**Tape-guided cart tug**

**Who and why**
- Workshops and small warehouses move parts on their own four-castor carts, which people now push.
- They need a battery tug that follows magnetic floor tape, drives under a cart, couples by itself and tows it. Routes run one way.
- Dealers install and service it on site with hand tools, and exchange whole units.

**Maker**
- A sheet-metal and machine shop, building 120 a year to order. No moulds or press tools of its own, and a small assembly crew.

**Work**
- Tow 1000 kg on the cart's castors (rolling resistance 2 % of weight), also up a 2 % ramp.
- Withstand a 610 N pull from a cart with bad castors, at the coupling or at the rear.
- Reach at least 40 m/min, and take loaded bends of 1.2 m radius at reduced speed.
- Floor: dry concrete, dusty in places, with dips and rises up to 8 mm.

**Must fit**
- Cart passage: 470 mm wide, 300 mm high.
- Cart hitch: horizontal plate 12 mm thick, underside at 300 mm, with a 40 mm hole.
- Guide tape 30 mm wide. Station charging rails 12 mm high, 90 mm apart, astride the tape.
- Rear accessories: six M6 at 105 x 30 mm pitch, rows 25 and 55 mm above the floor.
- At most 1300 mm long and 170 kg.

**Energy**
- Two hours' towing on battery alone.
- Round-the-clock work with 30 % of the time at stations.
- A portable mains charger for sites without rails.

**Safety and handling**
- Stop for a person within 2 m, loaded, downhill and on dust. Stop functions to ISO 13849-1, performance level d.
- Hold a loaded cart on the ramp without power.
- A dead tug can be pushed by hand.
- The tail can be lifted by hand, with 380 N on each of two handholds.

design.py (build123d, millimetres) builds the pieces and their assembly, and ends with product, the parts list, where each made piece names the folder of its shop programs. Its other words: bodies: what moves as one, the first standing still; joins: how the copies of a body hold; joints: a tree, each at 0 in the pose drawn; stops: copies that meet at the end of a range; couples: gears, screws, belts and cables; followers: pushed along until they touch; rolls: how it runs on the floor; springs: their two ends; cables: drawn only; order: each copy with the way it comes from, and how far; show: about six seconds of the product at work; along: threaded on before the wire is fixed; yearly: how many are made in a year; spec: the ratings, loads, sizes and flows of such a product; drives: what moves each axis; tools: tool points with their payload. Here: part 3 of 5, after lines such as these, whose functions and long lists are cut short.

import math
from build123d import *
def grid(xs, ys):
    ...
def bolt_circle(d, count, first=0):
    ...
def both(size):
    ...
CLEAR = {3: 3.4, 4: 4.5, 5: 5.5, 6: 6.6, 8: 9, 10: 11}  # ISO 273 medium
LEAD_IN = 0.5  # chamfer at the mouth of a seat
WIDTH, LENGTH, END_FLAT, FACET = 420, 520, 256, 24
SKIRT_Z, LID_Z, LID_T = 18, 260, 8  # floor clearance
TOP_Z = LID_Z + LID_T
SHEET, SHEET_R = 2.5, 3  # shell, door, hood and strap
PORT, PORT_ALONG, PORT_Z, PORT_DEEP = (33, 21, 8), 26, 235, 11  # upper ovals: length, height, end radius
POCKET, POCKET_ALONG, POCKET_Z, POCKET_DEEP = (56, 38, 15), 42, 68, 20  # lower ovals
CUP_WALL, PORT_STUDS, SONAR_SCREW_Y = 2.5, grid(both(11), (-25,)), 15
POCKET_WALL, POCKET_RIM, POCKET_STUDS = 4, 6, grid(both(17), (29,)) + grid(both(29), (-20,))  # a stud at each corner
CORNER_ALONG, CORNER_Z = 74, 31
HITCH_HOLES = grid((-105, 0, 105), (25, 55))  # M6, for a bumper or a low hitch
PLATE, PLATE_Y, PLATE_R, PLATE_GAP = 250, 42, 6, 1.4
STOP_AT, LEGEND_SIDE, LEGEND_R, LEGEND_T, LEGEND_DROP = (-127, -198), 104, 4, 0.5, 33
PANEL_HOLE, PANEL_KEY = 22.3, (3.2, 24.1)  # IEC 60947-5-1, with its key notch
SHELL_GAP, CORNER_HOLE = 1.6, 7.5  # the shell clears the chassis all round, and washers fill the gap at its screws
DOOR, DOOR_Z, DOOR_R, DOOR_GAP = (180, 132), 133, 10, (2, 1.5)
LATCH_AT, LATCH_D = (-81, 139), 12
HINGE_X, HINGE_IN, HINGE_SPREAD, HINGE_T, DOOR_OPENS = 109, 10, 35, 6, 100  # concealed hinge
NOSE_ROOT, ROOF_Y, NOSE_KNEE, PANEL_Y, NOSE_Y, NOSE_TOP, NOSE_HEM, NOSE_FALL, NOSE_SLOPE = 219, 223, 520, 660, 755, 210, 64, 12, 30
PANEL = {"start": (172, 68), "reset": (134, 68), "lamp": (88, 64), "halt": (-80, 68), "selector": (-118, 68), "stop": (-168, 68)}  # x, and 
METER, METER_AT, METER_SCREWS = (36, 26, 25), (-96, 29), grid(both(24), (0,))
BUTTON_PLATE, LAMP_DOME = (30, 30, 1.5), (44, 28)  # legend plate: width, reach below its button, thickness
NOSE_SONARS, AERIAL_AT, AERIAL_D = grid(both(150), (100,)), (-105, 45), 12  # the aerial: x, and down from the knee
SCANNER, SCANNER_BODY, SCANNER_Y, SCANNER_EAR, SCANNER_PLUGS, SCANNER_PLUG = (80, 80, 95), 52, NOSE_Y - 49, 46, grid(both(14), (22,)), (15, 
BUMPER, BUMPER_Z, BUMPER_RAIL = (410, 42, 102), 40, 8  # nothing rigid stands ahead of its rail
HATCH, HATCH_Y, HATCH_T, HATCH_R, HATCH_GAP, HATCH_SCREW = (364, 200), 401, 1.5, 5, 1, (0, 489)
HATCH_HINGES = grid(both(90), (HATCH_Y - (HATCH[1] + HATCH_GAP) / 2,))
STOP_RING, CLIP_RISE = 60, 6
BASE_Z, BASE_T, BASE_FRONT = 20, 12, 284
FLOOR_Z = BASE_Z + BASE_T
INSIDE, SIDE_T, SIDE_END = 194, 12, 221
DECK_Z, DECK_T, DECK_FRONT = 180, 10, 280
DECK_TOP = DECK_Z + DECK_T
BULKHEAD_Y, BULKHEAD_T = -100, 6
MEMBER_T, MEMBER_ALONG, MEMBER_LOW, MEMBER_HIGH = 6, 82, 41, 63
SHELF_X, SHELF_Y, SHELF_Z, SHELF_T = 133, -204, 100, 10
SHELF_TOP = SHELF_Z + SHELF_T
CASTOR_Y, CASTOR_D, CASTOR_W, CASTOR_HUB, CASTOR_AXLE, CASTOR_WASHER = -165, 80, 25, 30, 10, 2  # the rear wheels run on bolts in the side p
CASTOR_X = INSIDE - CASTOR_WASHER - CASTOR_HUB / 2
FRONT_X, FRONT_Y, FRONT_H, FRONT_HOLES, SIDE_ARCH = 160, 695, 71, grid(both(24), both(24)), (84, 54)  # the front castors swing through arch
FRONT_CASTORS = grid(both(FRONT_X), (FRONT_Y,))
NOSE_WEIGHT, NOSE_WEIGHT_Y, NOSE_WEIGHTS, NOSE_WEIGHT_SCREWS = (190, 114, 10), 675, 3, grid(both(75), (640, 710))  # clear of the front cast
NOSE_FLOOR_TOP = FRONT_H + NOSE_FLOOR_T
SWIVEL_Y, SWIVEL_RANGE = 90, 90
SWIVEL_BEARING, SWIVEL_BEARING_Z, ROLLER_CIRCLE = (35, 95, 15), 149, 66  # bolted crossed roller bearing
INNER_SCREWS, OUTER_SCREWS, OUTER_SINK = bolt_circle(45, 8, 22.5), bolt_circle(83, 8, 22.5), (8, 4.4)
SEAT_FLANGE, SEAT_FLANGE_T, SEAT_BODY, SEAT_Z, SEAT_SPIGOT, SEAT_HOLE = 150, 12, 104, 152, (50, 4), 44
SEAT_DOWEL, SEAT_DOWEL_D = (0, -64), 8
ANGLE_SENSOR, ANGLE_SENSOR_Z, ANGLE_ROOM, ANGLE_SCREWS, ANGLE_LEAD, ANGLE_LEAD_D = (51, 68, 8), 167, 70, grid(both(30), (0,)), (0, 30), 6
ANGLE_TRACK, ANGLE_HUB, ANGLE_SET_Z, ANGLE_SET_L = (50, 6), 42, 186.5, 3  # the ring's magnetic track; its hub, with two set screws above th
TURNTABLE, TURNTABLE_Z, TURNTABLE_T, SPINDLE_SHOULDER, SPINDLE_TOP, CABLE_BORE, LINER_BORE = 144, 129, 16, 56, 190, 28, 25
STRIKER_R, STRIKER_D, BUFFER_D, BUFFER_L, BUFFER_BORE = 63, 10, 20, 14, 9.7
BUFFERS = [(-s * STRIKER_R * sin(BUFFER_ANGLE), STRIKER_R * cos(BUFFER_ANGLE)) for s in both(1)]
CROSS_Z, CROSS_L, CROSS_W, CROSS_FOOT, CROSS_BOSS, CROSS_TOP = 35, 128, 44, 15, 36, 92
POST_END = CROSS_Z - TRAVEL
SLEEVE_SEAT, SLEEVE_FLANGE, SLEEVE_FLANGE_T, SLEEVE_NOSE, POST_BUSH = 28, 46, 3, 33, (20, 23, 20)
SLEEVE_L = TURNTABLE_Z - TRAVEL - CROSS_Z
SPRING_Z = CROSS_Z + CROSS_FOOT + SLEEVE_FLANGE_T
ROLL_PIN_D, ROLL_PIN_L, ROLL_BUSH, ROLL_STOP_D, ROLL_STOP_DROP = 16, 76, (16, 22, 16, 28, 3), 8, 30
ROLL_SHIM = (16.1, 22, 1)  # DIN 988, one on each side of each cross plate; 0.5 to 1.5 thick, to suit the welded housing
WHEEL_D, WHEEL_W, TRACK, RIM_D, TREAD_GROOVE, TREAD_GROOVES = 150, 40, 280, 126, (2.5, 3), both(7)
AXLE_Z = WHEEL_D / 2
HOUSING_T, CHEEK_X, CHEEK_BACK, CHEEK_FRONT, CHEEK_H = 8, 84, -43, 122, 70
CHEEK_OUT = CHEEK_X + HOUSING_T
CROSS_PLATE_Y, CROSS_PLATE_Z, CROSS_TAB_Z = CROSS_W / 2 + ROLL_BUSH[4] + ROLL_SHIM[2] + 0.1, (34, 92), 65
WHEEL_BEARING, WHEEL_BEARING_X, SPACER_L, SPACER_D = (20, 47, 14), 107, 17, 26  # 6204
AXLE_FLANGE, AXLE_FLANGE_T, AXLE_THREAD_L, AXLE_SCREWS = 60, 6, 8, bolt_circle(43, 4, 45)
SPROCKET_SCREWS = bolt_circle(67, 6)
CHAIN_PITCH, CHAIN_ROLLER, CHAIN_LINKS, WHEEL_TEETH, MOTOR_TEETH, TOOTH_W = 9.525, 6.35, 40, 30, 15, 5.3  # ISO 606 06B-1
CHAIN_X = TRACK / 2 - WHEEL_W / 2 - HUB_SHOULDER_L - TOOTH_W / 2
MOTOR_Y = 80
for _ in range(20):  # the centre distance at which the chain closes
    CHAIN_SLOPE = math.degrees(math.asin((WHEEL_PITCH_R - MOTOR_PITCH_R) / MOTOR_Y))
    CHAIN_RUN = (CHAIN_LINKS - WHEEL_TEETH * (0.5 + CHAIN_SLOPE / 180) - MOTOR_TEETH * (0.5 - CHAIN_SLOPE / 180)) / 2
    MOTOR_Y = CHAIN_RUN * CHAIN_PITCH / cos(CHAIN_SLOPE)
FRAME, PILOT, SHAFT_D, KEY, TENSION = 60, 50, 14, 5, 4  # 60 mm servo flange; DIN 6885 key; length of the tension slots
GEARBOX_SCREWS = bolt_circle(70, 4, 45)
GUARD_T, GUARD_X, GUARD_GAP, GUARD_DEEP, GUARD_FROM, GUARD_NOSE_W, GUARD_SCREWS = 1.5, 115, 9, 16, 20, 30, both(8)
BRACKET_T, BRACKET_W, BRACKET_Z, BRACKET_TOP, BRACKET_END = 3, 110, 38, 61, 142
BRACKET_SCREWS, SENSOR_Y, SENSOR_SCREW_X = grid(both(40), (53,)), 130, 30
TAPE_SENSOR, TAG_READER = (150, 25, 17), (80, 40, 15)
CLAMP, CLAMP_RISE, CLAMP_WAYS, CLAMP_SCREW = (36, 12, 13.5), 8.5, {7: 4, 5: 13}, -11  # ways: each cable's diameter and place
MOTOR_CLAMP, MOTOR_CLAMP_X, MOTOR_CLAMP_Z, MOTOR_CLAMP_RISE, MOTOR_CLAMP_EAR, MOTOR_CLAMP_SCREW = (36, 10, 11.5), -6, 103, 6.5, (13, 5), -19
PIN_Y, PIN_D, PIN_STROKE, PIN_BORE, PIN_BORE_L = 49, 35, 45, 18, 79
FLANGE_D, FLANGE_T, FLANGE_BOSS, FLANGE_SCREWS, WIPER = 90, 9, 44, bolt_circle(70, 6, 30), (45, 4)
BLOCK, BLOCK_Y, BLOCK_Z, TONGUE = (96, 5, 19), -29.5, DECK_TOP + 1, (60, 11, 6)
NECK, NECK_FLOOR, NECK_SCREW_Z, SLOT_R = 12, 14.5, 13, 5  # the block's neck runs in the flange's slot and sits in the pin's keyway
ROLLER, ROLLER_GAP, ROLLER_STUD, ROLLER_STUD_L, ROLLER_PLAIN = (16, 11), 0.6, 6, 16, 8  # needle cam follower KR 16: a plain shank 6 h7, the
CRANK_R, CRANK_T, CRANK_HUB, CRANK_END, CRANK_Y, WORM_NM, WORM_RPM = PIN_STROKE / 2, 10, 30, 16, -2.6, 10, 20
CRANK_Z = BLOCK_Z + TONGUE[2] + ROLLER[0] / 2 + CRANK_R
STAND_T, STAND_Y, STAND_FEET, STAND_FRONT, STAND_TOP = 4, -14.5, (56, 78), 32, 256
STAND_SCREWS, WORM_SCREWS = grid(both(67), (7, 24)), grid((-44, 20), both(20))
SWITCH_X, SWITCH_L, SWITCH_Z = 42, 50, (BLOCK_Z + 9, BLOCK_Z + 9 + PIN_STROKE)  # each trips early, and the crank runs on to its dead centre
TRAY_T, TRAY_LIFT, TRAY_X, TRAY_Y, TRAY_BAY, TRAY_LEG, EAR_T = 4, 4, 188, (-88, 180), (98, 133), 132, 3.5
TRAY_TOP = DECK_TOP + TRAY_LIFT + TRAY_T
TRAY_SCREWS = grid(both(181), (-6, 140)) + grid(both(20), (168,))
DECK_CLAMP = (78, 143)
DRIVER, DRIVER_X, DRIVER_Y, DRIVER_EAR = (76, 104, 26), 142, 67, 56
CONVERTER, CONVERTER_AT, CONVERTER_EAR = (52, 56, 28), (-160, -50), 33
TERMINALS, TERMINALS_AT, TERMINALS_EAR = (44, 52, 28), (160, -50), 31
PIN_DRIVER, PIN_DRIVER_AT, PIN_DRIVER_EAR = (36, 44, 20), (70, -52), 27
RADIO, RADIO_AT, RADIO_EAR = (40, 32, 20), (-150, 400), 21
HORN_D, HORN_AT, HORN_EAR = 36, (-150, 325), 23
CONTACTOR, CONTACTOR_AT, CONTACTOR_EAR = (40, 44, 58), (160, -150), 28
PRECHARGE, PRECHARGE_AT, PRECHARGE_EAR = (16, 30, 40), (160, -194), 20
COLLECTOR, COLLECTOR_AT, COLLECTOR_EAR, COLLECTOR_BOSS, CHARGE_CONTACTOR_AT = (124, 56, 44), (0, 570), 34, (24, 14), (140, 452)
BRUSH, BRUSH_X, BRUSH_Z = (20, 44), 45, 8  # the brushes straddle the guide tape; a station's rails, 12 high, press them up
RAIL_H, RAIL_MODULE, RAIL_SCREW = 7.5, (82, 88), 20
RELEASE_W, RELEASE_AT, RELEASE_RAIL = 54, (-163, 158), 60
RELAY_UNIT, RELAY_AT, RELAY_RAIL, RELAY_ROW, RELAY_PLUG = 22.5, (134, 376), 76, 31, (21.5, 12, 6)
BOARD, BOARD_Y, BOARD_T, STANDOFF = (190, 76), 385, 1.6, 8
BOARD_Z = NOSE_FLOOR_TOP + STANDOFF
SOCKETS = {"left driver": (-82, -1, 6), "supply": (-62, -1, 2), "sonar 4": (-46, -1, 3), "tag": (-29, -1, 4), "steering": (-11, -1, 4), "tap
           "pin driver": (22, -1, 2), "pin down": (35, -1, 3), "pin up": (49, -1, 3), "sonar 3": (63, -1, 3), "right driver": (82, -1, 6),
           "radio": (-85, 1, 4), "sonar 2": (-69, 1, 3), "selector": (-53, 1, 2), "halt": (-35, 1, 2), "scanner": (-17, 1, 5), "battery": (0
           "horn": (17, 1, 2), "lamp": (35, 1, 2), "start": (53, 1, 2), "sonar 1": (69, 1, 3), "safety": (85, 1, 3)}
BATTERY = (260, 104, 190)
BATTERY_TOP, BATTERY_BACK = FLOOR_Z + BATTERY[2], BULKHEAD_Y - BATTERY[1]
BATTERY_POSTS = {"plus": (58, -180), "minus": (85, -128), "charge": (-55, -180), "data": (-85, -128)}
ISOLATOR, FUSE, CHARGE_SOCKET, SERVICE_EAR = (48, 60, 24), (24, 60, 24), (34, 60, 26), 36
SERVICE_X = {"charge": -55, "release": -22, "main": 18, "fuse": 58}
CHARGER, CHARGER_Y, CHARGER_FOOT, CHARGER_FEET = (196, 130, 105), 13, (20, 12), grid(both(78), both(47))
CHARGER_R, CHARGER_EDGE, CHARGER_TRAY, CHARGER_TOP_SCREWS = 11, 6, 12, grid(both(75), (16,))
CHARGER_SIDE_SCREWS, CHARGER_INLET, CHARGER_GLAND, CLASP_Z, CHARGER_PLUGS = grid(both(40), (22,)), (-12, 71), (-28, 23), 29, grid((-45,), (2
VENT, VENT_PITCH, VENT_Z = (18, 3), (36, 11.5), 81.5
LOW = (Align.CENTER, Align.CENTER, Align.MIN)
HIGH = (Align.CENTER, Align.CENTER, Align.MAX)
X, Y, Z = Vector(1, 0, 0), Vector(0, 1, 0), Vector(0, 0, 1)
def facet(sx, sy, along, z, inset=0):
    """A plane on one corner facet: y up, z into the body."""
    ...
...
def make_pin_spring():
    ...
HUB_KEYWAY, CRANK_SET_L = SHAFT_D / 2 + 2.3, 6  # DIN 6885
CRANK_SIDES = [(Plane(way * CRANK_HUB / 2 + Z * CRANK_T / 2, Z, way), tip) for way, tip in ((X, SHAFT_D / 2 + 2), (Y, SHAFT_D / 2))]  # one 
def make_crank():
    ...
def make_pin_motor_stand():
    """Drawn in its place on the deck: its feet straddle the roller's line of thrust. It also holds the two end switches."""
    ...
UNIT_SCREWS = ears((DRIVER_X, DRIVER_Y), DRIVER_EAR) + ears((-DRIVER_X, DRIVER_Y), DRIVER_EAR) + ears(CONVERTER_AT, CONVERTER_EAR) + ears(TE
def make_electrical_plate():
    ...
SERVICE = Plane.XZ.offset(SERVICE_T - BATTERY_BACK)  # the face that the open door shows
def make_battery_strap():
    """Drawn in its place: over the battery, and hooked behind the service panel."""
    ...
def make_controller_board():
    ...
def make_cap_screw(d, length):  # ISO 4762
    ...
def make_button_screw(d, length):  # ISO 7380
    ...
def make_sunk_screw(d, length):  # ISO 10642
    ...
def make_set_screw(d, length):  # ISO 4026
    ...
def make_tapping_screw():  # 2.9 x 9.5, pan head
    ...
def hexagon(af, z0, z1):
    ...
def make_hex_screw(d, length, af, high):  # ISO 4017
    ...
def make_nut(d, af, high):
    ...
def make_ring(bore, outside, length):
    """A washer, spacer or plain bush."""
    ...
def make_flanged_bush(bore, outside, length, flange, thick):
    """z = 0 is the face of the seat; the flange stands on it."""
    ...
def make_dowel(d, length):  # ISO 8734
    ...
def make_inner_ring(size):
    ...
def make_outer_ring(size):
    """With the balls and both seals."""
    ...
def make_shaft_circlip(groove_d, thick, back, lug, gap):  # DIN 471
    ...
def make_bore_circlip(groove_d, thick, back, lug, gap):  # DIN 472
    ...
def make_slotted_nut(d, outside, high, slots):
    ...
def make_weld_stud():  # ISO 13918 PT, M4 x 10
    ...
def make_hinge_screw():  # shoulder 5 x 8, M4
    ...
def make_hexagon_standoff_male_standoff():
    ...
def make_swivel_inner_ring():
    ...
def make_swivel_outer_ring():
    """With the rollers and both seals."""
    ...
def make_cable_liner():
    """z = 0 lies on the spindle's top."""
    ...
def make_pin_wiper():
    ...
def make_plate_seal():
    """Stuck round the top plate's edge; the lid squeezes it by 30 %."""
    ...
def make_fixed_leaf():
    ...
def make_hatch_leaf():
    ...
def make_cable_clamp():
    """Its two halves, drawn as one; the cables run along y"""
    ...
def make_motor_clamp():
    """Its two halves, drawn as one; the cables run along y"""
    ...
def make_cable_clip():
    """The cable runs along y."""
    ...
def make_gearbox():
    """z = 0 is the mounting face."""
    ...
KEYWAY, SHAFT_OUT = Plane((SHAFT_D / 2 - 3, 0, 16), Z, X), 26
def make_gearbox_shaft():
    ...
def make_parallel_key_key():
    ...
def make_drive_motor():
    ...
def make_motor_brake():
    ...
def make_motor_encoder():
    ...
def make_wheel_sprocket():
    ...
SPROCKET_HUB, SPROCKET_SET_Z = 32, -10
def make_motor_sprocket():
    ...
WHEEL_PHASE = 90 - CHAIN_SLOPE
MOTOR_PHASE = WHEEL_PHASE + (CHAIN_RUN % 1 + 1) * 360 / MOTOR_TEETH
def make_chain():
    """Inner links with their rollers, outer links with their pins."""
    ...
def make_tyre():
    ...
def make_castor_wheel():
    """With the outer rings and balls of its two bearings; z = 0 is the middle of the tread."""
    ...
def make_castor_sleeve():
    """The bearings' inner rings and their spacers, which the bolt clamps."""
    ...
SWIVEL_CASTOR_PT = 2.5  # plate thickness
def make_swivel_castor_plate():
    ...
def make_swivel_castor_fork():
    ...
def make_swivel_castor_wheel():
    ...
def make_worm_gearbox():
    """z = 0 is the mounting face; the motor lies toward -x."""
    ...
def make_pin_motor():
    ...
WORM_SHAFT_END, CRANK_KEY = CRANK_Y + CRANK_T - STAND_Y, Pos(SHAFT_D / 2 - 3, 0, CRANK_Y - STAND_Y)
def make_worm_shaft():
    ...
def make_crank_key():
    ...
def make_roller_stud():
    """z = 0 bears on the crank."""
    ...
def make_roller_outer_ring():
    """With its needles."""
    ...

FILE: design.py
# ---------------------------------------------------------------- bought electrics
def eared_case(size, ear, screw, ear_w=14):
    """A case on z = 0 with a screw ear at each end in y."""
    with BuildSketch() as outline:
        RectangleRounded(size[0], size[1], 3)
    extrude(outline.sketch, amount=size[2])
    with BuildSketch() as foot:
        RectangleRounded(ear_w, 2 * ear + 10, 3)
        with Locations(*ears((0, 0), ear)):
            Circle(CLEAR[screw] / 2, mode=Mode.SUBTRACT)
    extrude(foot.sketch, amount=EAR_T)


def make_servo_driver():
    """The motor's plugs face -x, the supply's are at the ends."""
    with BuildPart() as driver:
        eared_case(DRIVER, DRIVER_EAR, 4, DRIVER[0] - 6)
        with Locations((-DRIVER[0] / 2 - 4, 0, 13)):
            Box(8, 64, 20)
        with Locations(*[(x, y, 14) for x, y in grid((22,), both(DRIVER[1] / 2 + 4))], (-22, DRIVER[1] / 2 + 4, 14)):
            Box(16, 8, 14)
        with Locations(*[(x, 0, DRIVER[2]) for x in range(-6, 33, 6)]):
            Box(3, DRIVER[1], 8, mode=Mode.SUBTRACT)  # fins
    return driver.part


def make_converter():
    with BuildPart() as converter:
        eared_case(CONVERTER, CONVERTER_EAR, 4)
        with Locations(*[(x, 0, CONVERTER[2]) for x in (-20, -14, -8, 8, 14, 20)]):
            Box(3, CONVERTER[1], 8, mode=Mode.SUBTRACT)
    return converter.part


def make_terminal_block():
    with BuildPart() as block:
        eared_case(TERMINALS, TERMINALS_EAR, 4)
        holes(level(TERMINALS[2]), grid((-15, -5, 5, 15), both(16)), 6, 4)
    return block.part


def make_unit(size, ear):
    with BuildPart() as case:
        eared_case(size, ear, 4)
    return case.part


def make_aerial():
    """A puck on a hollow stud; z = 0 is the panel's face."""
    with BuildPart() as aerial:
        disc(40, 0, 12)
        fillet(rims(aerial, (40, 12)), 5)
        disc(AERIAL_D, -10, 0)
    return aerial.part


def make_angle_sensor():
    with BuildPart() as stator:
        disc(ANGLE_SENSOR[1], 0, ANGLE_SENSOR[2])
        disc(ANGLE_SENSOR[0], 0, ANGLE_SENSOR[2], Mode.SUBTRACT)
        holes(level(ANGLE_SENSOR[2]), ANGLE_SCREWS, CLEAR[3], ANGLE_SENSOR[2])
    return stator.part


ANGLE_SETS = [Plane(way * ANGLE_HUB / 2 + Z * ANGLE_SET_Z, Z, way) for way in (X, -Y)]


def make_encoder_ring():
    """Its hub stands on the bearing's inner ring, which holds its track in the middle of the stator and 1 clear of the fixed seat."""
    low = ANGLE_SENSOR_Z + (ANGLE_SENSOR[2] - ANGLE_TRACK[1]) / 2
    with BuildPart() as ring:
        disc(ANGLE_HUB, SWIVEL_BEARING_TOP, SPINDLE_TOP)
        disc(ANGLE_TRACK[0], low, low + ANGLE_TRACK[1])
        disc(SWIVEL_BEARING[0], SWIVEL_BEARING_TOP, SPINDLE_TOP, Mode.SUBTRACT)
        chamfer(rims(ring, (SWIVEL_BEARING[0], SWIVEL_BEARING_TOP), (ANGLE_HUB, SPINDLE_TOP)), LEAD_IN)
        for side in ANGLE_SETS:
            holes(side, [(0, 0)], 3, ANGLE_HUB / 2)
    return ring.part


def make_horn():
    with BuildPart() as horn:
        eared_case((14, HORN_D, EAR_T), HORN_EAR, 4)
        disc(HORN_D, 0, 22)
        fillet(rims(horn, (HORN_D, 22)), 3)
        disc(8, 16, 22, Mode.SUBTRACT)
    return horn.part


def make_contactor():
    with BuildPart() as contactor:
        eared_case((*CONTACTOR[:2], CONTACTOR[2] - 8), CONTACTOR_EAR, 5)
        with Locations((6, 14, 0), (14, -10, 0), (-14, 2, 0)):
            Cylinder(5, CONTACTOR[2], align=LOW)  # two power studs and the coil's plug
    return contactor.part


def make_charge_collector():
    """z = 0 lies against the nose floor."""
    with BuildPart() as collector:
        eared_case(COLLECTOR, COLLECTOR_EAR, 5)
        disc(COLLECTOR_BOSS[0], -COLLECTOR_BOSS[1], 0)
    return collector.part


def make_collector_brush():
    """Drawn at rest; its spring and its 10 of stroke are inside the collector"""
    with BuildPart() as brush:
        Box(*BRUSH, FRONT_H - COLLECTOR[2] - BRUSH_Z, align=LOW)
        chamfer(brush.edges().filter_by(Axis.X).group_by(Axis.Z)[-1], 8)
    return brush.part

def make_din_rail(length):  # EN 60715, 35 x 7.5
    with BuildPart() as rail:
        with BuildSketch(Plane.YZ):
            add(strip([(-17.5, 6.5), (-13.5, 6.5), (-13.5, 0), (13.5, 0), (13.5, 6.5), (17.5, 6.5)], 1, 0.5))
        extrude(amount=length / 2, both=True)
        holes(level(1), grid(both(RAIL_SCREW), (0,)), CLEAR[5], 1)
    return rail.part


def make_rail_module(width):
    with BuildPart() as module:
        with Locations((0, 0, 4)):
            Box(width, RAIL_MODULE[0], RAIL_MODULE[1] + 3.5, align=LOW)
            Box(width, 34, 3.5, align=LOW, mode=Mode.SUBTRACT)
        with Locations((0, 0, 6.5)):
            Box(width, 35, 1, align=LOW, mode=Mode.SUBTRACT)  # clips over the rail's lips
        chamfer(module.edges().filter_by(Axis.X).group_by(Axis.Z)[-1], 3)
    return module.part


RELAY_UNITS = (-RELAY_UNIT, 0, RELAY_UNIT)


def make_safety_relay():
    """Logic, speed monitor and contacts side by side. All its leads end in coded plugs on top, under the hatch."""
    case = make_rail_module(len(RELAY_UNITS) * RELAY_UNIT)
    with BuildPart() as relay:
        add(case)
        with Locations(*[(x, y, RAIL_H + RAIL_MODULE[1]) for x, y in grid(RELAY_UNITS, both(RELAY_ROW))]):
            Box(*RELAY_PLUG, align=LOW)
    return relay.part


def make_release_switch():
    with BuildPart() as switch:
        eared_case(FUSE, SERVICE_EAR, 4)
        disc(18, FUSE[2], FUSE[2] + 6)
        with Locations((0, 0, FUSE[2] + 6)):
            Box(2, 9, 8, mode=Mode.SUBTRACT)  # keyhole
    return switch.part


def make_isolator():
    with BuildPart() as switch:
        eared_case(ISOLATOR, SERVICE_EAR, 4)
        disc(8, 8, ISOLATOR[2], Mode.SUBTRACT)
    return switch.part


def make_isolator_knob():
    with BuildPart() as knob:
        disc(8, 8, ISOLATOR[2])
        disc(36, ISOLATOR[2], ISOLATOR[2] + 5)
        with Locations((0, 0, ISOLATOR[2])):
            Box(9, 34, 16, align=LOW)
        fillet(knob.edges().group_by(Axis.Z)[-1], 2)
    return knob.part


def make_fuse_holder():
    with BuildPart() as holder:
        eared_case(FUSE, SERVICE_EAR, 4)
        chamfer(holder.edges().group_by(Axis.Z)[-1], 2)
    return holder.part


def make_charge_socket():
    with BuildPart() as socket:
        eared_case(CHARGE_SOCKET, SERVICE_EAR, 4)
        disc(26, CHARGE_SOCKET[2], CHARGE_SOCKET[2] + 10)
        groove(22, 18, CHARGE_SOCKET[2], CHARGE_SOCKET[2] + 10)
        holes(level(CHARGE_SOCKET[2] + 10), bolt_circle(10, 4, 45), 3, 10)
    return socket.part


def make_battery():
    """Drawn in its place."""
    with BuildPart() as battery:
        with Locations((0, BULKHEAD_Y - BATTERY[1] / 2, FLOOR_Z)):
            Box(*BATTERY, align=LOW)
        fillet(battery.edges().filter_by(Axis.X), 4)
        with Locations(*[(x, y, BATTERY_TOP) for x, y in BATTERY_POSTS.values()]):
            Cylinder(9, 16, align=LOW)
        with Locations(*[(x, BULKHEAD_Y - BATTERY[1] / 2, BATTERY_TOP - 25) for x in both(BATTERY[0] / 2)]):
            Box(24, 70, 22, mode=Mode.SUBTRACT)  # grips
    return battery.part


def make_battery_pad():
    """Fills the gap between the battery and a wheel shelf."""
    with BuildPart() as pad:
        Box(SHELF_X - BATTERY[0] / 2, 80, 40)
    return pad.part


def make_floor_sensor(size):
    """A potted unit that hangs under z = 0."""
    with BuildPart() as sensor:
        Box(*size, align=HIGH)
        fillet(sensor.edges().filter_by(Axis.Z), 3)
        holes(level(0), grid(both(SENSOR_SCREW_X), (0,)), 4, 9)
    return sensor.part


def make_scanner():
    """It stands on its base bracket and scans 150 above the floor; two M12 plugs are at its back."""
    with BuildPart() as scanner:
        Box(*SCANNER[:2], SCANNER_BODY, align=LOW)
        fillet(scanner.edges().filter_by(Axis.Z), 6)
        with BuildSketch():
            RectangleRounded(2 * SCANNER_EAR + 10, 20, 3)
        extrude(amount=EAR_T)
        holes(level(EAR_T), side_ears((0, 0), SCANNER_EAR), CLEAR[5], EAR_T)
        with Locations((0, 0, SCANNER_BODY)):
            Cone(31, 35, SCANNER[2] - SCANNER_BODY - 6, align=LOW)  # window
        disc(72, SCANNER[2] - 6, SCANNER[2])
        with BuildSketch(Plane.XZ.offset(SCANNER[1] / 2)):
            with Locations(*SCANNER_PLUGS):
                Circle(SCANNER_PLUG[0] / 2)
        extrude(amount=SCANNER_PLUG[1])
    return scanner.part


SONAR_DEEP = 16


def make_sonar():
    with BuildPart() as sonar:
        with BuildSketch():
            RectangleRounded(38, 23, 5)
        extrude(amount=SONAR_DEEP)
        with BuildSketch():
            SlotOverall(2 * SONAR_SCREW_Y + 8, 12, rotation=90)
        extrude(amount=2)
        holes(level(2), grid((0,), both(SONAR_SCREW_Y)), 3.2, 2)
        holes(level(1), grid(both(7), (0,)), 12, 1)  # transducers
    return sonar.part


def make_proximity_switch():
    """z = 0 is its sensing face."""
    with BuildPart() as switch:
        disc(8, -SWITCH_L, 0)
    return switch.part


def make_bumper_rail():
    with BuildPart() as rail:
        Box(*BUMPER[:2], BUMPER_RAIL, align=LOW)
        holes(level(BUMPER_RAIL), [(x, z - BUMPER_Z) for x, z in HITCH_HOLES], CLEAR[6], BUMPER_RAIL)
    return rail.part


def make_bumper():
    with BuildPart() as bumper:
        Box(*BUMPER, align=LOW)
        fillet(bumper.edges().filter_by(Axis.Y).group_by(Axis.Z)[-1], 12)
        fillet([e for e in bumper.edges().filter_by(Plane.XZ) if e.center().Z > 1], 3)
        holes(level(BUMPER[2]), [(x, z - BUMPER_Z) for x, z in HITCH_HOLES], 11.2, BUMPER[2])  # the screws go in through the rubber
    return bumper.part


# Panel devices: z = 0 is the panel's face
BARREL_L, DEVICE_DEEP, STOP_DEEP, STOP_RISE, STOP_TRAVEL = 20, 45, 36, 20, 4


def barrel(length):
    """With the lug that keeps it from turning in its hole."""
    disc(22, -length, 0)
    Box(PANEL_KEY[0] - 0.3, PANEL_KEY[1] - PANEL_HOLE / 2 - 0.4, 2, align=(Align.CENTER, Align.MIN, Align.MAX))


def make_stop_ring():
    with BuildPart() as ring:
        with BuildSketch():
            Circle(STOP_RING / 2)
            add(panel_hole(), mode=Mode.SUBTRACT)
        extrude(amount=LEGEND_T)
    return ring.part


def make_button_plate():
    """The holder of a legend, clamped under a button's bezel."""
    with BuildPart() as plate:
        with BuildSketch():
            Circle(BUTTON_PLATE[0] / 2)
            Rectangle(*BUTTON_PLATE[:2], align=(Align.CENTER, Align.MAX))
            add(panel_hole(), mode=Mode.SUBTRACT)
        extrude(amount=BUTTON_PLATE[2])
        with Locations((0, 7 - BUTTON_PLATE[1], BUTTON_PLATE[2])):
            Box(BUTTON_PLATE[0] - 4, 10, 1, mode=Mode.SUBTRACT)  # takes the label
    return plate.part


def make_bezel():
    with BuildPart() as bezel:
        barrel(BARREL_L)
        disc(29.5, 0, 11)
        chamfer(rims(bezel, (29.5, 11)), 2)
        disc(22.6, 5, 11, Mode.SUBTRACT)
    return bezel.part


def make_button_cap():
    with BuildPart() as cap:
        disc(22.5, 5, 14)
        fillet(rims(cap, (22.5, 14)), 1)
    return cap.part


def make_selector_knob():
    with BuildPart() as knob:
        disc(22.5, 5, 13)
        with Locations((0, 0, 13)):
            Box(7, 21, 12, align=LOW)
        fillet(knob.edges().group_by(Axis.Z)[-1], 2)
    return knob.part


def make_contact_block(deep):
    with BuildPart() as block:
        with BuildSketch(level(-deep)):
            RectangleRounded(30, 30, 3)
        extrude(amount=deep - BARREL_L + 4)
        disc(22, -BARREL_L, 0, Mode.SUBTRACT)
        holes(level(3 - deep), grid(both(8), both(9)), 6, 3)  # terminal screws
    return block.part


def make_lamp_body():
    with BuildPart() as lamp:
        barrel(DEVICE_DEEP)
        disc(LAMP_DOME[0] + 1, 0, 4)
    return lamp.part


def make_lamp_dome():
    with BuildPart() as dome:
        disc(LAMP_DOME[0], 4, LAMP_DOME[1])
        fillet(rims(dome, LAMP_DOME), 18)
    return dome.part


def make_meter():
    """It looks through the panel from behind."""
    with BuildPart() as meter:
        with Locations((0, 0, 1)):
            Box(*METER[:2], METER[2] + 1, align=HIGH)
            Box(26, 10, 1, mode=Mode.SUBTRACT)  # display
        with BuildSketch(level(-SHEET)):
            SlotCenterToCenter(2 * METER_SCREWS[0][0], 10)
        extrude(amount=-5)
        holes(level(-SHEET), METER_SCREWS, 3, 5)
    return meter.part


def make_stop_body():
    with BuildPart() as body:
        barrel(BARREL_L)
        disc(26, 0, 8)
    return body.part


def make_stop_head():
    with BuildPart() as head:
        disc(30, STOP_TRAVEL + 0.5, STOP_RISE)
        fillet(rims(head, (30, STOP_RISE)), 5)
        with Locations(*[(x, y, STOP_TRAVEL) for x, y in bolt_circle(32, 16)]):
            Cylinder(1.4, STOP_RISE, align=LOW, mode=Mode.SUBTRACT)  # grip for the twist release
        disc(26.2, STOP_TRAVEL, 8 + STOP_TRAVEL, Mode.SUBTRACT)
    return head.part


# ---------------------------------------------------------------- quarter-turn latch: z = 0 is the door's face
LATCH_L = 10


def make_latch_barrel():
    with BuildPart() as housing:
        disc(LATCH_D, -LATCH_L, 0)
        Box(LATCH_FLATS, 2 * LATCH_D, 3 * LATCH_L, mode=Mode.INTERSECT)
        disc(15, 0, 2.5)
        chamfer(rims(housing, (15, 2.5)), 1)
        disc(7.1, -LATCH_L, 2.5, Mode.SUBTRACT)
    return housing.part


def make_latch_lever():
    with BuildPart() as lever:
        disc(7, -LATCH_L - 2.6, 3)
        with BuildSketch(level(2.6)):
            Circle(5)
            with Locations((-1.5, -28)):
                SlotOverall(50, 6, rotation=90)
            with Locations((-1.5, -49)):
                Circle(4.2)  # finger pad
        extrude(amount=2.4)
    return lever.part


def make_latch_knob():
    with BuildPart() as knob:
        with BuildSketch(level(5)):
            RectangleRounded(11, 15, 3.5)
        extrude(amount=9)
        fillet(knob.edges().group_by(Axis.Z)[-1], 2)
    return knob.part


def make_latch_cam():
    with BuildPart() as cam:
        with BuildSketch(Plane.XZ):
            root = -LATCH_L - 0.1
            Polygon((6, root), (-10, root), (-12, -SHEET), (-21, -SHEET), (-21, -SHEET - 2.5), (-14, -SHEET - 2.5), (-12, root - 2.5), (6, root - 2.5), align=None)
        extrude(amount=6, both=True)
        disc(7, -2 * LATCH_L, 0, Mode.SUBTRACT)
    return cam.part


# ---------------------------------------------------------------- charger: z = 0 is the underside of its tray
CASE_RIGHT, CASE_LEFT = (Plane((s * CHARGER[0] / 2, 0, 0), s * Y, s * X) for s in both(1))
CASE_BACK, CASE_FRONT = (Plane((0, s * CHARGER[1] / 2, 0), -s * X, s * Y) for s in both(1))


def rounded_case(size, z0, inset):
    with BuildPart(mode=Mode.PRIVATE) as case:
        with Locations((0, 0, z0)):
            Box(size[0] - 2 * inset, size[1] - 2 * inset, size[2] - z0 - inset, align=LOW)
        fillet(case.edges().filter_by(Axis.Y).group_by(Axis.Z)[-1], CHARGER_R - inset)
        ends = case.edges().group_by(Axis.Y)
        fillet([e for e in ends[0] + ends[-1] if e.center().Z > z0 + 1], CHARGER_EDGE - inset)
    return case.part


def make_charger_cover():
    outside, room = rounded_case(CHARGER, CHARGER_TRAY, 0), rounded_case(CHARGER, CHARGER_TRAY, 1)
    with BuildPart() as cover:
        add(outside)
        with BuildPart() as bead:
            with BuildSketch(level(CHARGER_TRAY)):
                RectangleRounded(CHARGER[0] + 2, CHARGER[1] + 2, CHARGER_EDGE + 1)
            extrude(amount=3)
            fillet(bead.edges().group_by(Axis.Z)[-1], 0.9)
        for s in both(1):
            face = Plane((0, s * CHARGER[1] / 2, VENT_Z), -s * X, s * Y)
            with BuildSketch(face):
                with Locations((0, VENT[1] / 2)):
                    with GridLocations(*VENT_PITCH, 5, 3):
                        SlotOverall(VENT[0] + 2, VENT[1])
            extrude(amount=1.2)  # the louvres' hoods
            with BuildSketch(face):
                with Locations((0, -VENT[1] / 2 - 0.1)):
                    with GridLocations(*VENT_PITCH, 5, 3):
                        SlotOverall(*VENT)
            extrude(amount=-2, mode=Mode.SUBTRACT)
        add(room, mode=Mode.SUBTRACT)
        for wall, places, d in ((level(CHARGER[2]), CHARGER_TOP_SCREWS, 4), (CASE_LEFT, CHARGER_SIDE_SCREWS, 4), (CASE_RIGHT, [CHARGER_INLET], 16), (CASE_RIGHT, [CHARGER_GLAND], 9),
                                (CASE_FRONT, [(0, CLASP_Z)], 4), (CASE_BACK, [(0, CLASP_Z), *CHARGER_PLUGS], 4)):
            holes(wall, places, d, 2)
    return cover.part


def make_charger_tray():
    """With the transformer and the heat sink that stand in it."""
    with BuildPart() as tray:
        with BuildSketch():
            RectangleRounded(CHARGER[0] - 1, CHARGER[1] - 1, CHARGER_EDGE)
        extrude(amount=CHARGER_TRAY)
        fillet(tray.edges().group_by(Axis.Z)[0], 3)
        with BuildSketch(level(1)):
            RectangleRounded(CHARGER[0] - 7, CHARGER[1] - 7, CHARGER_EDGE)
        extrude(amount=CHARGER_TRAY, mode=Mode.SUBTRACT)
        with Locations((-45, 0, 1)):
            Box(60, 60, 60, align=LOW)
        with Locations(*[(35, y, 1) for y in range(-40, 41, 16)]):
            Box(80, 3, 85, align=LOW)
    return tray.part


def make_charger_foot():
    with BuildPart() as foot:
        Cone(CHARGER_FOOT[0] / 2, CHARGER_FOOT[0] / 2 + 1, CHARGER_FOOT[1], align=HIGH)
        fillet(foot.edges().group_by(Axis.Z)[0], 1.5)
    return foot.part


def make_charger_clasp():
    """Holds the cover on the tray; z = 0 is the cover's wall."""
    with BuildPart() as clasp:
        with BuildSketch(level(1)):
            with Locations((0, 19)):
                SlotOverall(30, 12, rotation=90)
        extrude(amount=1.5)
        with Locations((0, CLASP_Z, 0)):
            Cylinder(3.5, 4, align=LOW)
            Cylinder(2, 3, align=HIGH)
        fillet(clasp.edges().group_by(Axis.Z)[-1], 1)
    return clasp.part


def make_charger_screw():
    with BuildPart() as screw:
        disc(8, 0, 2.2)
        fillet(rims(screw, (8, 2.2)), 1.6)
        disc(4, -6, 0)
        with Locations((0, 0, 2.2), Location((0, 0, 2.2), (0, 0, 90))):
            Box(4, 0.9, 2.4, mode=Mode.SUBTRACT)
    return screw.part


def make_charger_inlet():
    """The angled mains plug in its inlet, with a ribbed sleeve that points down."""
    with BuildPart() as plug:
        Box(26, 22, 16, align=LOW)
        fillet(plug.edges().group_by(Axis.Z)[-1], 6)
        disc(16, -12, 0)
        with Locations(Location((0, -11, 9), (90, 0, 0))):
            Cylinder(4.5, 26, align=LOW)
        with Locations(*[Location((0, -y, 9), (90, 0, 0)) for y in (14, 21, 28)]):
            Cylinder(6.5, 4, align=LOW)
    return plug.part


def make_charger_gland():
    with BuildPart() as gland:
        hexagon(14, 0, 3)
        disc(9, -6, 0)
        disc(10, 3, 12)
        fillet(rims(gland, (10, 12)), 2)
    return gland.part


def make_charger_plug():
    """A lead's plug, parked on the case."""
    with BuildPart() as plug:
        Box(44, 22, 18, align=LOW)
        fillet(plug.edges().filter_by(Axis.X).group_by(Axis.Z)[-1], 6)
        disc(4, -8, 0)
    return plug.part


# ---------------------------------------------------------------- places
def at(point, way=Z):
    """A place whose z axis points the given way."""
    return Plane(Vector(point), z_dir=way).location


def on(plane, places, z=0):
    return [plane.location * Pos(x, y, z) for x, y in places]


OVER = Rot(180, 0, 0)
HALF_TURN = Rot(0, 0, 180)
MODULE = Pos(0, SWIVEL_Y, 0)
SIDES = [MODULE, MODULE * HALF_TURN]  # right wheel with the front motor, left wheel with the rear one


def axle_line(x, toward_motor=0, turn=0):
    return [side * Plane.YZ.location * Pos(toward_motor, AXLE_Z, x) * Rot(0, 0, turn) for side in SIDES]


def each(frames, places, z=0, turn=Location()):
    return [frame * Pos(x, y, z) * turn for frame in frames for x, y in places]


GEARMOTORS, SHAFTS, HUBS = axle_line(CHEEK_X, MOTOR_Y), axle_line(CHEEK_X, MOTOR_Y, MOTOR_PHASE), axle_line(TRACK / 2, 0, WHEEL_PHASE)
BEARINGS = [place for pair in zip(axle_line(WHEEL_BEARING_X), axle_line(WHEEL_BEARING_X + WHEEL_BEARING[2] + SPACER_L)) for place in pair]
CROSS_FACES = [side * Plane((0, CROSS_PLATE_Y, 0), -X, Y).location for side in SIDES]
CASTORS, SWIVEL_CASTORS = [at((s * CASTOR_X, *CASTOR_TAP), -s * X) for s in both(1)], on(level(FRONT_H), FRONT_CASTORS)
ALONG = Rot(0, 0, 90)
REAR_FACETS = [(sx, -1) for sx in both(1)]
PORTS = on(Plane.XZ.offset(SHEET - NOSE_Y), NOSE_SONARS) + [facet(*corner, PORT_ALONG, PORT_Z, SHEET).location for corner in REAR_FACETS]
POCKETS = [facet(*corner, POCKET_ALONG, POCKET_Z, SHEET).location for corner in REAR_FACETS]
SHELL_SCREWS = [facet(*corner, CORNER_ALONG, CORNER_Z).location for corner in REAR_FACETS]
STUDS, STUD_SEATS = (each(PORTS, PORT_STUDS, n * CUP_WALL) + each(POCKETS, POCKET_STUDS, n * POCKET_WALL) for n in (0, 1))
HINGE = Vector(HINGE_X, HINGE_IN - LENGTH / 2, DOOR_Z)
HINGES = [Pos(HINGE + Z * s * HINGE_SPREAD) for s in both(1)]  # the lugs' outer faces
LATCH = REAR.location * Pos(LATCH_AT)
KNUCKLES, HATCH_Z = on(level(NOSE_TOP), HATCH_HINGES), NOSE_TOP - HATCH_T
PIN_UNIT, TOP_PLATE = Pos(0, PIN_Y, 0), Pos(0, PLATE_Y, LID_Z)
WORM, WORM_SHAFT = (Plane((0, STAND_Y, CRANK_Z), way, Y).location for way in (X, Z))
CRANK = Plane((0, CRANK_Y, CRANK_Z), Z, Y).location
ROLLER_AT = CRANK * Pos(-CRANK_R, 0, CRANK_T)
SWITCH_FACE = PIN_Y + BLOCK_Y - 1.5
DEVICES = dict(zip(PANEL, on(SLOPE, on_slope(*PANEL.values()))))
PLATED = {name: DEVICES[name] * Pos(0, 0, BUTTON_PLATE[2]) for name in ("start", "reset", "halt", "selector")}  # these stand on legend plates
*BUTTONS, SELECTOR_AT = PLATED.values()
STOPS = [Pos(*STOP_AT, TOP_Z + LEGEND_T), DEVICES["stop"] * Pos(0, 0, LEGEND_T)]
AERIAL = on(BONNET, on_slope(AERIAL_AT))[0]
RAILS = [Plane.XZ.offset(-BULKHEAD_Y).location * Pos(RELEASE_AT), Pos(*RELAY_AT, NOSE_FLOOR_TOP)]
CONTACTORS = [Pos(*CONTACTOR_AT, SHELF_TOP), Pos(*CHARGE_CONTACTOR_AT, NOSE_FLOOR_TOP) * ALONG]
UNDER_NOSE = Pos(*COLLECTOR_AT, FRONT_H) * OVER
SENSOR_LEAD_X, DECK_CLIP_Y, BRAKE_CLIPS = 62, 262, ((96, 126), (96, 110))
CLIPS = (each(CROSS_FACES, [(-SENSOR_LEAD_X, AXLE_Z - 5)], HOUSING_T) + [Pos(SOCKETS[name][0], DECK_CLIP_Y, DECK_TOP) for name in ("tape", "tag")]
         + each([FRONT.offset(DECK_FRONT - NOSE_Y).location], on_front(*BRAKE_CLIPS), 0, ALONG))
CLAMPS = [Pos(s * DECK_CLAMP[0], DECK_CLAMP[1], TRAY_TOP) * turn for s, turn in zip(both(1), (HALF_TURN, Location()))]
MOTOR_CLAMPS = [side * Pos(0, CROSS_PLATE_Y + HOUSING_T / 2, MOTOR_CLAMP_Z) for side in SIDES]
UNITS = on(level(TRAY_TOP), UNIT_SCREWS) + on(level(DECK_TOP), DECK_TAPS[4]) + on(level(NOSE_FLOOR_TOP), FLOOR_TAPS[4]) + on(level(SHELF_TOP), SHELF_TAPS[4])
SERVICE_UNITS = {name: SERVICE.location * Pos(x, DOOR_Z) for name, x in SERVICE_X.items()}
CASE = Pos(0, CHARGER_Y, TOP_Z + CHARGER_FOOT[1])

if __name__ == "__main__":
    side_plate, bulkhead, shelf, pillar, nose_side = make_side_plate(), make_bulkhead(), make_wheel_shelf(), make_pillar(), make_nose_side()
    sensor_cup, hand_pocket, hinge_arm, hinge_lug = make_sensor_cup(), make_hand_pocket(), make_hinge_arm(), make_hinge_lug()
    post, sleeve, spring, fixed_leaf, hatch_leaf = make_guide_post(), make_spring_sleeve(), make_suspension_spring(), make_fixed_leaf(), make_hatch_leaf()
    cheek, cross_plate, axle, hub, spacer = make_cheek(), make_cross_plate(), make_axle(), make_wheel_hub(), make_bearing_spacer()
    guard, bracket, chain, tyre = make_chain_guard(), make_sensor_bracket(), make_chain(), make_tyre()
    gearbox, motor, brake, encoder, shaft, key = make_gearbox(), make_drive_motor(), make_motor_brake(), make_motor_encoder(), make_gearbox_shaft(), make_parallel_key_key()
    wheel_sprocket, motor_sprocket, castor_sleeve, castor_wheel = make_wheel_sprocket(), make_motor_sprocket(), make_castor_sleeve(), make_castor_wheel()
    wheel_inner, wheel_outer, hub_clip, axle_nut = make_inner_ring(WHEEL_BEARING), make_outer_ring(WHEEL_BEARING), make_bore_circlip(HUB_GROOVE[0], 1.75, 4.4, 6.4, 7.3), make_slotted_nut(20, 32, 6, 4)
    front_plate, front_fork, front_wheel = make_swivel_castor_plate(), make_swivel_castor_fork(), make_swivel_castor_wheel()
    post_bush, roll_bush, roll_shim, roll_clip = make_ring(*POST_BUSH), make_flanged_bush(*ROLL_BUSH), make_ring(*ROLL_SHIM), make_shaft_circlip(ROLL_CLIP[0], 1, 2.2, 3.7, 3.3)
    stop_washer, castor_bolt, axle_bolt, gearbox_screw = make_ring(10.5, 30, 2.5), make_cap_screw(6, 10), make_hex_screw(CASTOR_AXLE, 45, 16, 6.4), make_hex_screw(5, 20, 8, 3.5)
    motor_clamp, motor_clamp_screw, contactor, brush, button_plate = make_motor_clamp(), make_hex_screw(4, 12, 7, 2.8), make_contactor(), make_collector_brush(), make_button_plate()
    stop_pin, buffer, clip, clamp = make_dowel(STRIKER_D, 26), make_ring(BUFFER_BORE, BUFFER_D, BUFFER_L), make_cable_clip(), make_cable_clamp()
    washer_4, washer_5, washer_6, washer_10 = make_ring(4.3, 9, 0.8), make_ring(5.3, 10, 1), make_ring(6.4, 12, SHELL_GAP), make_ring(10.5, 20, CASTOR_WASHER)
    nut_4, switch_nut, thin_nut = make_nut(4, 7, 3.2), make_nut(8, 13, 4), make_nut(LATCH_D, 14, 3)
    cap_4x8, cap_4x10, cap_4x20, cap_5x10, cap_5x12, cap_5x16, cap_6x12 = (make_cap_screw(*size) for size in ((4, 8), (4, 10), (4, 20), (5, 10), (5, 12), (5, 16), (6, 12)))
    button_3x6, button_3x12, button_4x8, button_4x10, button_5x8 = (make_button_screw(*size) for size in ((3, 6), (3, 12), (4, 8), (4, 10), (5, 8)))
    button_5x10, button_6x10, button_6x12, button_6x16, button_8x16, button_10x20 = (make_button_screw(*size) for size in ((5, 10), (6, 10), (6, 12), (6, 16), (8, 16), (10, 20)))
    eye_plate, nose_weight, weight_screw = make_eye_plate(), make_nose_weight(), make_cap_screw(6, 40)
    sunk_4x12, sunk_4x30, sunk_5x16, sunk_6x14, sunk_6x16, sunk_6x20, sunk_10x20 = (make_sunk_screw(*size) for size in ((4, 12), (4, 30), (5, 16), (6, 14), (6, 16), (6, 20), (10, 20)))
    set_3x3, set_4x6, set_5x6, tapping = make_set_screw(3, ANGLE_SET_L), make_set_screw(4, CRANK_SET_L), make_set_screw(5, 6), make_tapping_screw()
    stud, hinge_screw, standoff, tray_spacer = make_weld_stud(), make_hinge_screw(), make_hexagon_standoff_male_standoff(), make_ring(5.3, 10, TRAY_LIFT)
    battery_pad, driver, sonar, switch, panel_nut = make_battery_pad(), make_servo_driver(), make_sonar(), make_proximity_switch(), make_slotted_nut(22, 28, 5, 6)
    bezel, cap, contacts, stop_body, stop_head, stop_contacts = make_bezel(), make_button_cap(), make_contact_block(DEVICE_DEEP), make_stop_body(), make_stop_head(), make_contact_block(STOP_DEEP)
    foot, clasp, case_screw, parked_plug = make_charger_foot(), make_charger_clasp(), make_charger_screw(), make_charger_plug()

    assembly = Compound(children=[
        Pos(0, 0, BASE_Z) * make_base_plate(),  # Base plate-1
        *[Plane.YZ.offset(x).location * side_plate for x in (INSIDE, -INSIDE - SIDE_T)],  # Side plate
        *[Plane((0, y, 0), s * X, -s * Y).location * Pos(0, 0, -BULKHEAD_T / 2) * bulkhead for y, s in zip(BULKHEADS, both(1))],  # Bulkhead
        *[place * shelf for place in (Pos(0, 0, SHELF_Z), Pos(0, 0, SHELF_TOP) * Rot(0, 180, 0))],  # Wheel shelf
        Pos(0, 0, DECK_Z) * make_deck(),  # Deck-1

        Location() * make_end_member(),  # End member-1
        Pos(0, 0, FRONT_H) * make_nose_floor(),  # Nose floor-1
        FRONT.offset(-MEMBER_T).location * make_bumper_beam(),  # Bumper beam-1
        *[Pos(x, y, DECK_TOP) * pillar for x, y in PILLARS],  # Pillar
        *[place * castor_wheel for place in CASTORS],  # Castor wheel
        *[place * castor_sleeve for place in CASTORS],  # Castor sleeve
        *[place * Pos(0, 0, z) * washer_10 for place in CASTORS for z in (-CASTOR_HUB / 2 - CASTOR_WASHER, CASTOR_HUB / 2)],  # Axle washer
        *[place * Pos(0, 0, CASTOR_HUB / 2 + CASTOR_WASHER) * axle_bolt for place in CASTORS],  # Axle bolt
        *[place * ALONG * front_plate for place in SWIVEL_CASTORS],  # Front castor plate
        *[place * ALONG * front_fork for place in SWIVEL_CASTORS],  # Front castor fork
        *[place * ALONG * front_wheel for place in SWIVEL_CASTORS],  # Front castor wheel
        *[place * washer_6 for place in each(SWIVEL_CASTORS, FRONT_HOLES, -SWIVEL_CASTOR_PT, OVER)],  # Castor washer
        *[place * castor_bolt for place in each(SWIVEL_CASTORS, FRONT_HOLES, -SWIVEL_CASTOR_PT - 1.6, OVER)],  # Castor bolt
        *[Pos(0, 0, FRONT_H - (n + 1) * NOSE_WEIGHT[2]) * nose_weight for n in range(NOSE_WEIGHTS)],  # Nose weight
        *[place * OVER * weight_screw for place in on(level(FRONT_H - NOSE_WEIGHTS * NOSE_WEIGHT[2]), NOSE_WEIGHT_SCREWS)],  # Weight screw

        MODULE * make_fixed_seat(),  # Fixed seat-1
        *[place * sunk_10x20 for place in on(level(DECK_TOP), DECK_BOLTS)],  # Seat bolt
        *[place * stop_pin for place in each([MODULE], BUFFERS, DECK_Z - 1, OVER)],  # Stop pin
        *[place * buffer for place in each([MODULE], BUFFERS, DECK_Z - SEAT_FLANGE_T, OVER)],  # Swivel buffer
        MODULE * Pos(*SEAT_DOWEL, DECK_Z - SEAT_FLANGE_T) * make_dowel(SEAT_DOWEL_D, 20),  # Seat dowel-1
        MODULE * Pos(0, 0, SWIVEL_BEARING_Z) * make_swivel_outer_ring(),  # Swivel outer ring-1
        MODULE * Pos(0, 0, SWIVEL_BEARING_Z) * make_swivel_inner_ring(),  # Swivel inner ring-1
        *[place * cap_4x20 for place in each([MODULE], OUTER_SCREWS, SWIVEL_BEARING_Z + OUTER_SINK[1], OVER)],  # Outer ring screw
        *[place * sunk_4x30 for place in each([MODULE], INNER_SCREWS, TURNTABLE_Z, OVER)],  # Inner ring screw
        MODULE * Pos(0, 0, ANGLE_SENSOR_Z) * make_angle_sensor(),  # Steering encoder-1
        MODULE * make_encoder_ring(),  # Encoder ring-1
        *[MODULE * side.offset((SPINDLE_D - ANGLE_HUB) / 2 + ANGLE_SET_L).location * set_3x3 for side in ANGLE_SETS],  # Encoder set screw
        *[place * button_3x12 for place in each([MODULE], ANGLE_SCREWS, ANGLE_SENSOR_Z, OVER)],  # Encoder screw
        MODULE * Pos(0, 0, SPINDLE_TOP) * make_cable_liner(),  # Cable liner-1
        MODULE * make_rotating_seat(),  # Rotating seat-1
        MODULE * Pos(0, STRIKER_R, TURNTABLE_Z + 2) * make_dowel(STRIKER_D, 32),  # Striker-1
        *[place * post for place in each([MODULE], POSTS)],  # Guide post
        *[place * stop_washer for place in each([MODULE], POSTS, POST_END, OVER)],  # Stop washer
        *[place * button_10x20 for place in each([MODULE], POSTS, POST_END - 2.5, OVER)],  # Post screw
        *[place * spring for place in each([MODULE], POSTS, SPRING_Z)],  # Suspension spring
        MODULE * make_crosshead(),  # Crosshead-1
        *[place * sleeve for place in each([MODULE], POSTS, CROSS_Z)],  # Spring sleeve
        *[place * post_bush for z in (1, SLEEVE_L - POST_BUSH[2] - 1) for place in each([MODULE], POSTS, CROSS_Z + z)],  # Post bush
        *[side * at((0, CROSS_W / 2, AXLE_Z), Y) * roll_bush for side in SIDES],  # Roll bush
        MODULE * at((0, -32.5, AXLE_Z - ROLL_STOP_DROP), Y) * make_dowel(ROLL_STOP_D, 65),  # Roll stop-1
        MODULE * at((0, 0, AXLE_Z), Y) * make_roll_pin(),  # Roll pin-1
        *[face * Pos(0, AXLE_Z, z) * roll_shim for z in (-ROLL_SHIM[2] - 0.05, HOUSING_T) for face in CROSS_FACES],  # Roll shim
        *[face * Pos(0, AXLE_Z, ROLL_CLIP_Y - CROSS_PLATE_Y) * HALF_TURN * roll_clip for face in CROSS_FACES],  # Roll circlip

        *[place * cheek for place in axle_line(CHEEK_X)],  # Cheek
        *[place * cross_plate for place in CROSS_FACES],  # Cross plate
        *[place * axle for place in axle_line(CHEEK_OUT)],  # Axle
        *[place * sunk_6x14 for place in each(axle_line(CHEEK_OUT), AXLE_SCREWS, AXLE_FLANGE_T)],  # Axle screw
        *[place * wheel_inner for place in BEARINGS],  # Wheel inner ring
        *[place * wheel_outer for place in BEARINGS],  # Wheel outer ring
        *[place * spacer for place in axle_line(WHEEL_BEARING_X + WHEEL_BEARING[2])],  # Bearing spacer
        *[place * axle_nut for place in axle_line(CHEEK_OUT + AXLE_SEAT_END)],  # Axle nut
        *[place * hub for place in HUBS],  # Wheel hub
        *[place * tyre for place in HUBS],  # Tyre
        *[place * Pos(0, 0, HUB_CLIP) * hub_clip for place in HUBS],  # Hub circlip
        *[place * wheel_sprocket for place in axle_line(CHAIN_X, 0, WHEEL_PHASE)],  # Wheel sprocket
        *[place * button_6x16 for place in each(HUBS, SPROCKET_SCREWS, HUB_FACE - TOOTH_W, OVER)],  # Sprocket screw
        *[place * gearbox for place in GEARMOTORS],  # Gearbox
        *[place * motor for place in GEARMOTORS],  # Drive motor
        *[place * brake for place in GEARMOTORS],  # Motor brake
        *[place * encoder for place in GEARMOTORS],  # Motor encoder
        *[place * shaft for place in SHAFTS],  # Gearbox shaft
        *[place * KEYWAY.location * key for place in SHAFTS],  # Key
        *[place * washer_5 for place in each(GEARMOTORS, GEARBOX_SCREWS, HOUSING_T)],  # Gearbox washer
        *[place * gearbox_screw for place in each(GEARMOTORS, GEARBOX_SCREWS, HOUSING_T + 1)],  # Gearbox screw
        *[place * motor_sprocket for place in axle_line(CHAIN_X, MOTOR_Y, MOTOR_PHASE)],  # Motor sprocket
        *[place * at((SHAFT_D / 2 + 8, 0, SPROCKET_SET_Z), X) * set_5x6 for place in axle_line(CHAIN_X, MOTOR_Y, MOTOR_PHASE)],  # Sprocket set screw
        *[place * chain for place in axle_line(CHAIN_X)],  # Chain
        *[place * guard for place in axle_line(GUARD_X)],  # Chain guard
        *[side * at((CHEEK_X + HOUSING_T / 2, CHEEK_FRONT + GUARD_T, AXLE_Z + z), Y) * button_4x8 for side in SIDES for z in GUARD_SCREWS],  # Guard screw
        *[side * bracket for side in SIDES],  # Sensor bracket
        *[place * cap_5x10 for place in each(CROSS_FACES, BRACKET_SCREWS, HOUSING_T + BRACKET_T)],  # Bracket screw
        SIDES[0] * Pos(0, SENSOR_Y, BRACKET_Z) * make_floor_sensor(TAPE_SENSOR),  # Tape sensor-1
        SIDES[1] * Pos(0, SENSOR_Y, BRACKET_Z) * make_floor_sensor(TAG_READER),  # Tag reader-1
        *[place * cap_4x10 for place in each(SIDES, SENSOR_SCREWS, BRACKET_Z + BRACKET_T)],  # Sensor screw
        *[place * motor_clamp for place in MOTOR_CLAMPS],  # Motor clamp
        *[place * motor_clamp_screw for place in each(MOTOR_CLAMPS, [(MOTOR_CLAMP_SCREW, 0)], MOTOR_CLAMP_EAR[1])],  # Motor clamp screw

        PIN_UNIT * Pos(0, 0, BLOCK_Z) * make_tow_pin(),  # Tow pin-1
        PIN_UNIT * Pos(0, 0, BLOCK_Z) * make_pin_block(),  # Pin block-1
        PIN_UNIT * BLOCK_BACK.location * Pos(0, BLOCK_Z + NECK_SCREW_Z) * make_sunk_screw(5, 20),  # Neck screw-1
        PIN_UNIT * Pos(0, 0, DECK_TOP) * make_spring_rod(),  # Spring rod-1
        PIN_UNIT * Pos(0, 0, DECK_TOP) * make_pin_spring(),  # Pin spring-1
        Location() * make_pin_motor_stand(),  # Pin motor stand-1
        *[place * cap_5x12 for place in on(level(DECK_TOP + STAND_T), STAND_SCREWS)],  # Stand screw
        WORM * make_worm_gearbox(),  # Worm gearbox-1
        WORM * make_pin_motor(),  # Pin motor-1
        WORM_SHAFT * make_worm_shaft(),  # Worm shaft-1
        *[place * sunk_4x12 for place in each([WORM], WORM_SCREWS, STAND_T)],  # Worm screw
        WORM_SHAFT * CRANK_KEY * make_crank_key(),  # Crank key-1
        CRANK * make_crank(),  # Crank-1
        *[CRANK * side.offset(tip + CRANK_SET_L - CRANK_HUB / 2).location * set_4x6 for side, tip in CRANK_SIDES],  # Crank set screw
        ROLLER_AT * make_roller_stud(),  # Roller stud-1
        ROLLER_AT * Pos(0, 0, ROLLER_GAP) * make_roller_outer_ring(),  # Roller outer ring-1
        ROLLER_AT * Pos(0, 0, -CRANK_T) * OVER * make_nut(ROLLER_STUD, 10, 5.2),  # Roller nut-1
        *[at((SWITCH_X, SWITCH_FACE, z), Y) * switch for z in SWITCH_Z],  # Pin switch
        *[at((SWITCH_X, y, z), way) * switch_nut for y, way in ((STAND_Y + STAND_T, Y), (STAND_Y, -Y)) for z in SWITCH_Z],  # Switch nut
        TOP_PLATE * make_top_plate(),  # Top plate-1
        *[place * sunk_6x20 for place in on(level(TOP_Z), PILLARS)],  # Top plate screw
        TOP_PLATE * Pos(0, 0, 0.5) * make_plate_seal(),  # Plate seal-1
        PIN_UNIT * Pos(0, 0, TOP_Z) * make_pin_flange(),  # Pin flange-1
        *[place * sunk_6x16 for place in each([PIN_UNIT], FLANGE_SCREWS, TOP_Z + FLANGE_T)],  # Flange screw
        PIN_UNIT * Pos(0, 0, TOP_Z + FLANGE_T - WIPER[1]) * make_pin_wiper(),  # Pin wiper-1

        Pos(0, 0, TRAY_TOP - TRAY_T) * make_electrical_plate(),  # Electrical plate-1
        *[place * tray_spacer for place in on(level(DECK_TOP), TRAY_SCREWS)],  # Plate spacer
        *[place * cap_5x16 for place in on(level(TRAY_TOP), TRAY_SCREWS)],  # Plate screw
        *[Pos(s * DRIVER_X, DRIVER_Y, TRAY_TOP) * Rot(0, 0, 90 - 90 * s) * driver for s in both(1)],  # Servo driver
        Pos(*CONVERTER_AT, TRAY_TOP) * make_converter(),  # Converter-1
        Pos(*TERMINALS_AT, TRAY_TOP) * make_terminal_block(),  # Terminal block-1
        Pos(*PIN_DRIVER_AT, DECK_TOP) * make_unit(PIN_DRIVER, PIN_DRIVER_EAR),  # Pin driver-1
        Pos(*RADIO_AT, NOSE_FLOOR_TOP) * make_unit(RADIO, RADIO_EAR),  # Radio-1
        Pos(*HORN_AT, NOSE_FLOOR_TOP) * make_horn(),  # Horn-1
        Pos(*PRECHARGE_AT, SHELF_TOP) * ALONG * make_unit(PRECHARGE, PRECHARGE_EAR),  # Precharge unit-1
        *[place * Pos(0, 0, EAR_T) * cap_4x8 for place in UNITS],  # Unit screw
        *[place * clamp for place in CLAMPS],  # Cable clamp
        *[place * cap_4x8 for place in each(CLAMPS, [(CLAMP_SCREW, 0)], EAR_T)],  # Clamp screw
        *[place * standoff for place in on(level(NOSE_FLOOR_TOP), BOARD_POSTS)],  # Standoff
        Pos(0, BOARD_Y, BOARD_Z) * make_controller_board(),  # Controller board-1
        *[place * button_3x6 for place in on(level(BOARD_Z + BOARD_T), BOARD_POSTS)],  # Board screw
        *[place * contactor for place in CONTACTORS],  # Contactor
        *[place * cap_5x10 for place in each(CONTACTORS, ears((0, 0), CONTACTOR_EAR), EAR_T)],  # Contactor screw
        UNDER_NOSE * make_charge_collector(),  # Charge collector-1
        *[place * brush for place in each([UNDER_NOSE], side_ears((0, 0), BRUSH_X), COLLECTOR[2])],  # Collector brush
        *[place * cap_5x10 for place in each([UNDER_NOSE], ears((0, 0), COLLECTOR_EAR), EAR_T)],  # Collector screw
        RAILS[0] * make_din_rail(RELEASE_RAIL),  # DIN rail-1
        RAILS[1] * make_din_rail(RELAY_RAIL),  # Relay rail-1
        *[place * button_5x8 for place in each(RAILS, grid(both(RAIL_SCREW), (0,)), 1)],  # Rail screw
        RAILS[0] * make_rail_module(RELEASE_W),  # Brake release unit-1
        RAILS[1] * make_safety_relay(),  # Safety relay-1
        Location() * make_battery(),  # Battery-1
        *[Pos(x, BULKHEAD_Y - BATTERY[1] / 2, SHELF_TOP - 15) * battery_pad for x in both(SHELF_X / 2 + BATTERY[0] / 4)],  # Battery pad
        Location() * make_battery_strap(),  # Battery strap-1
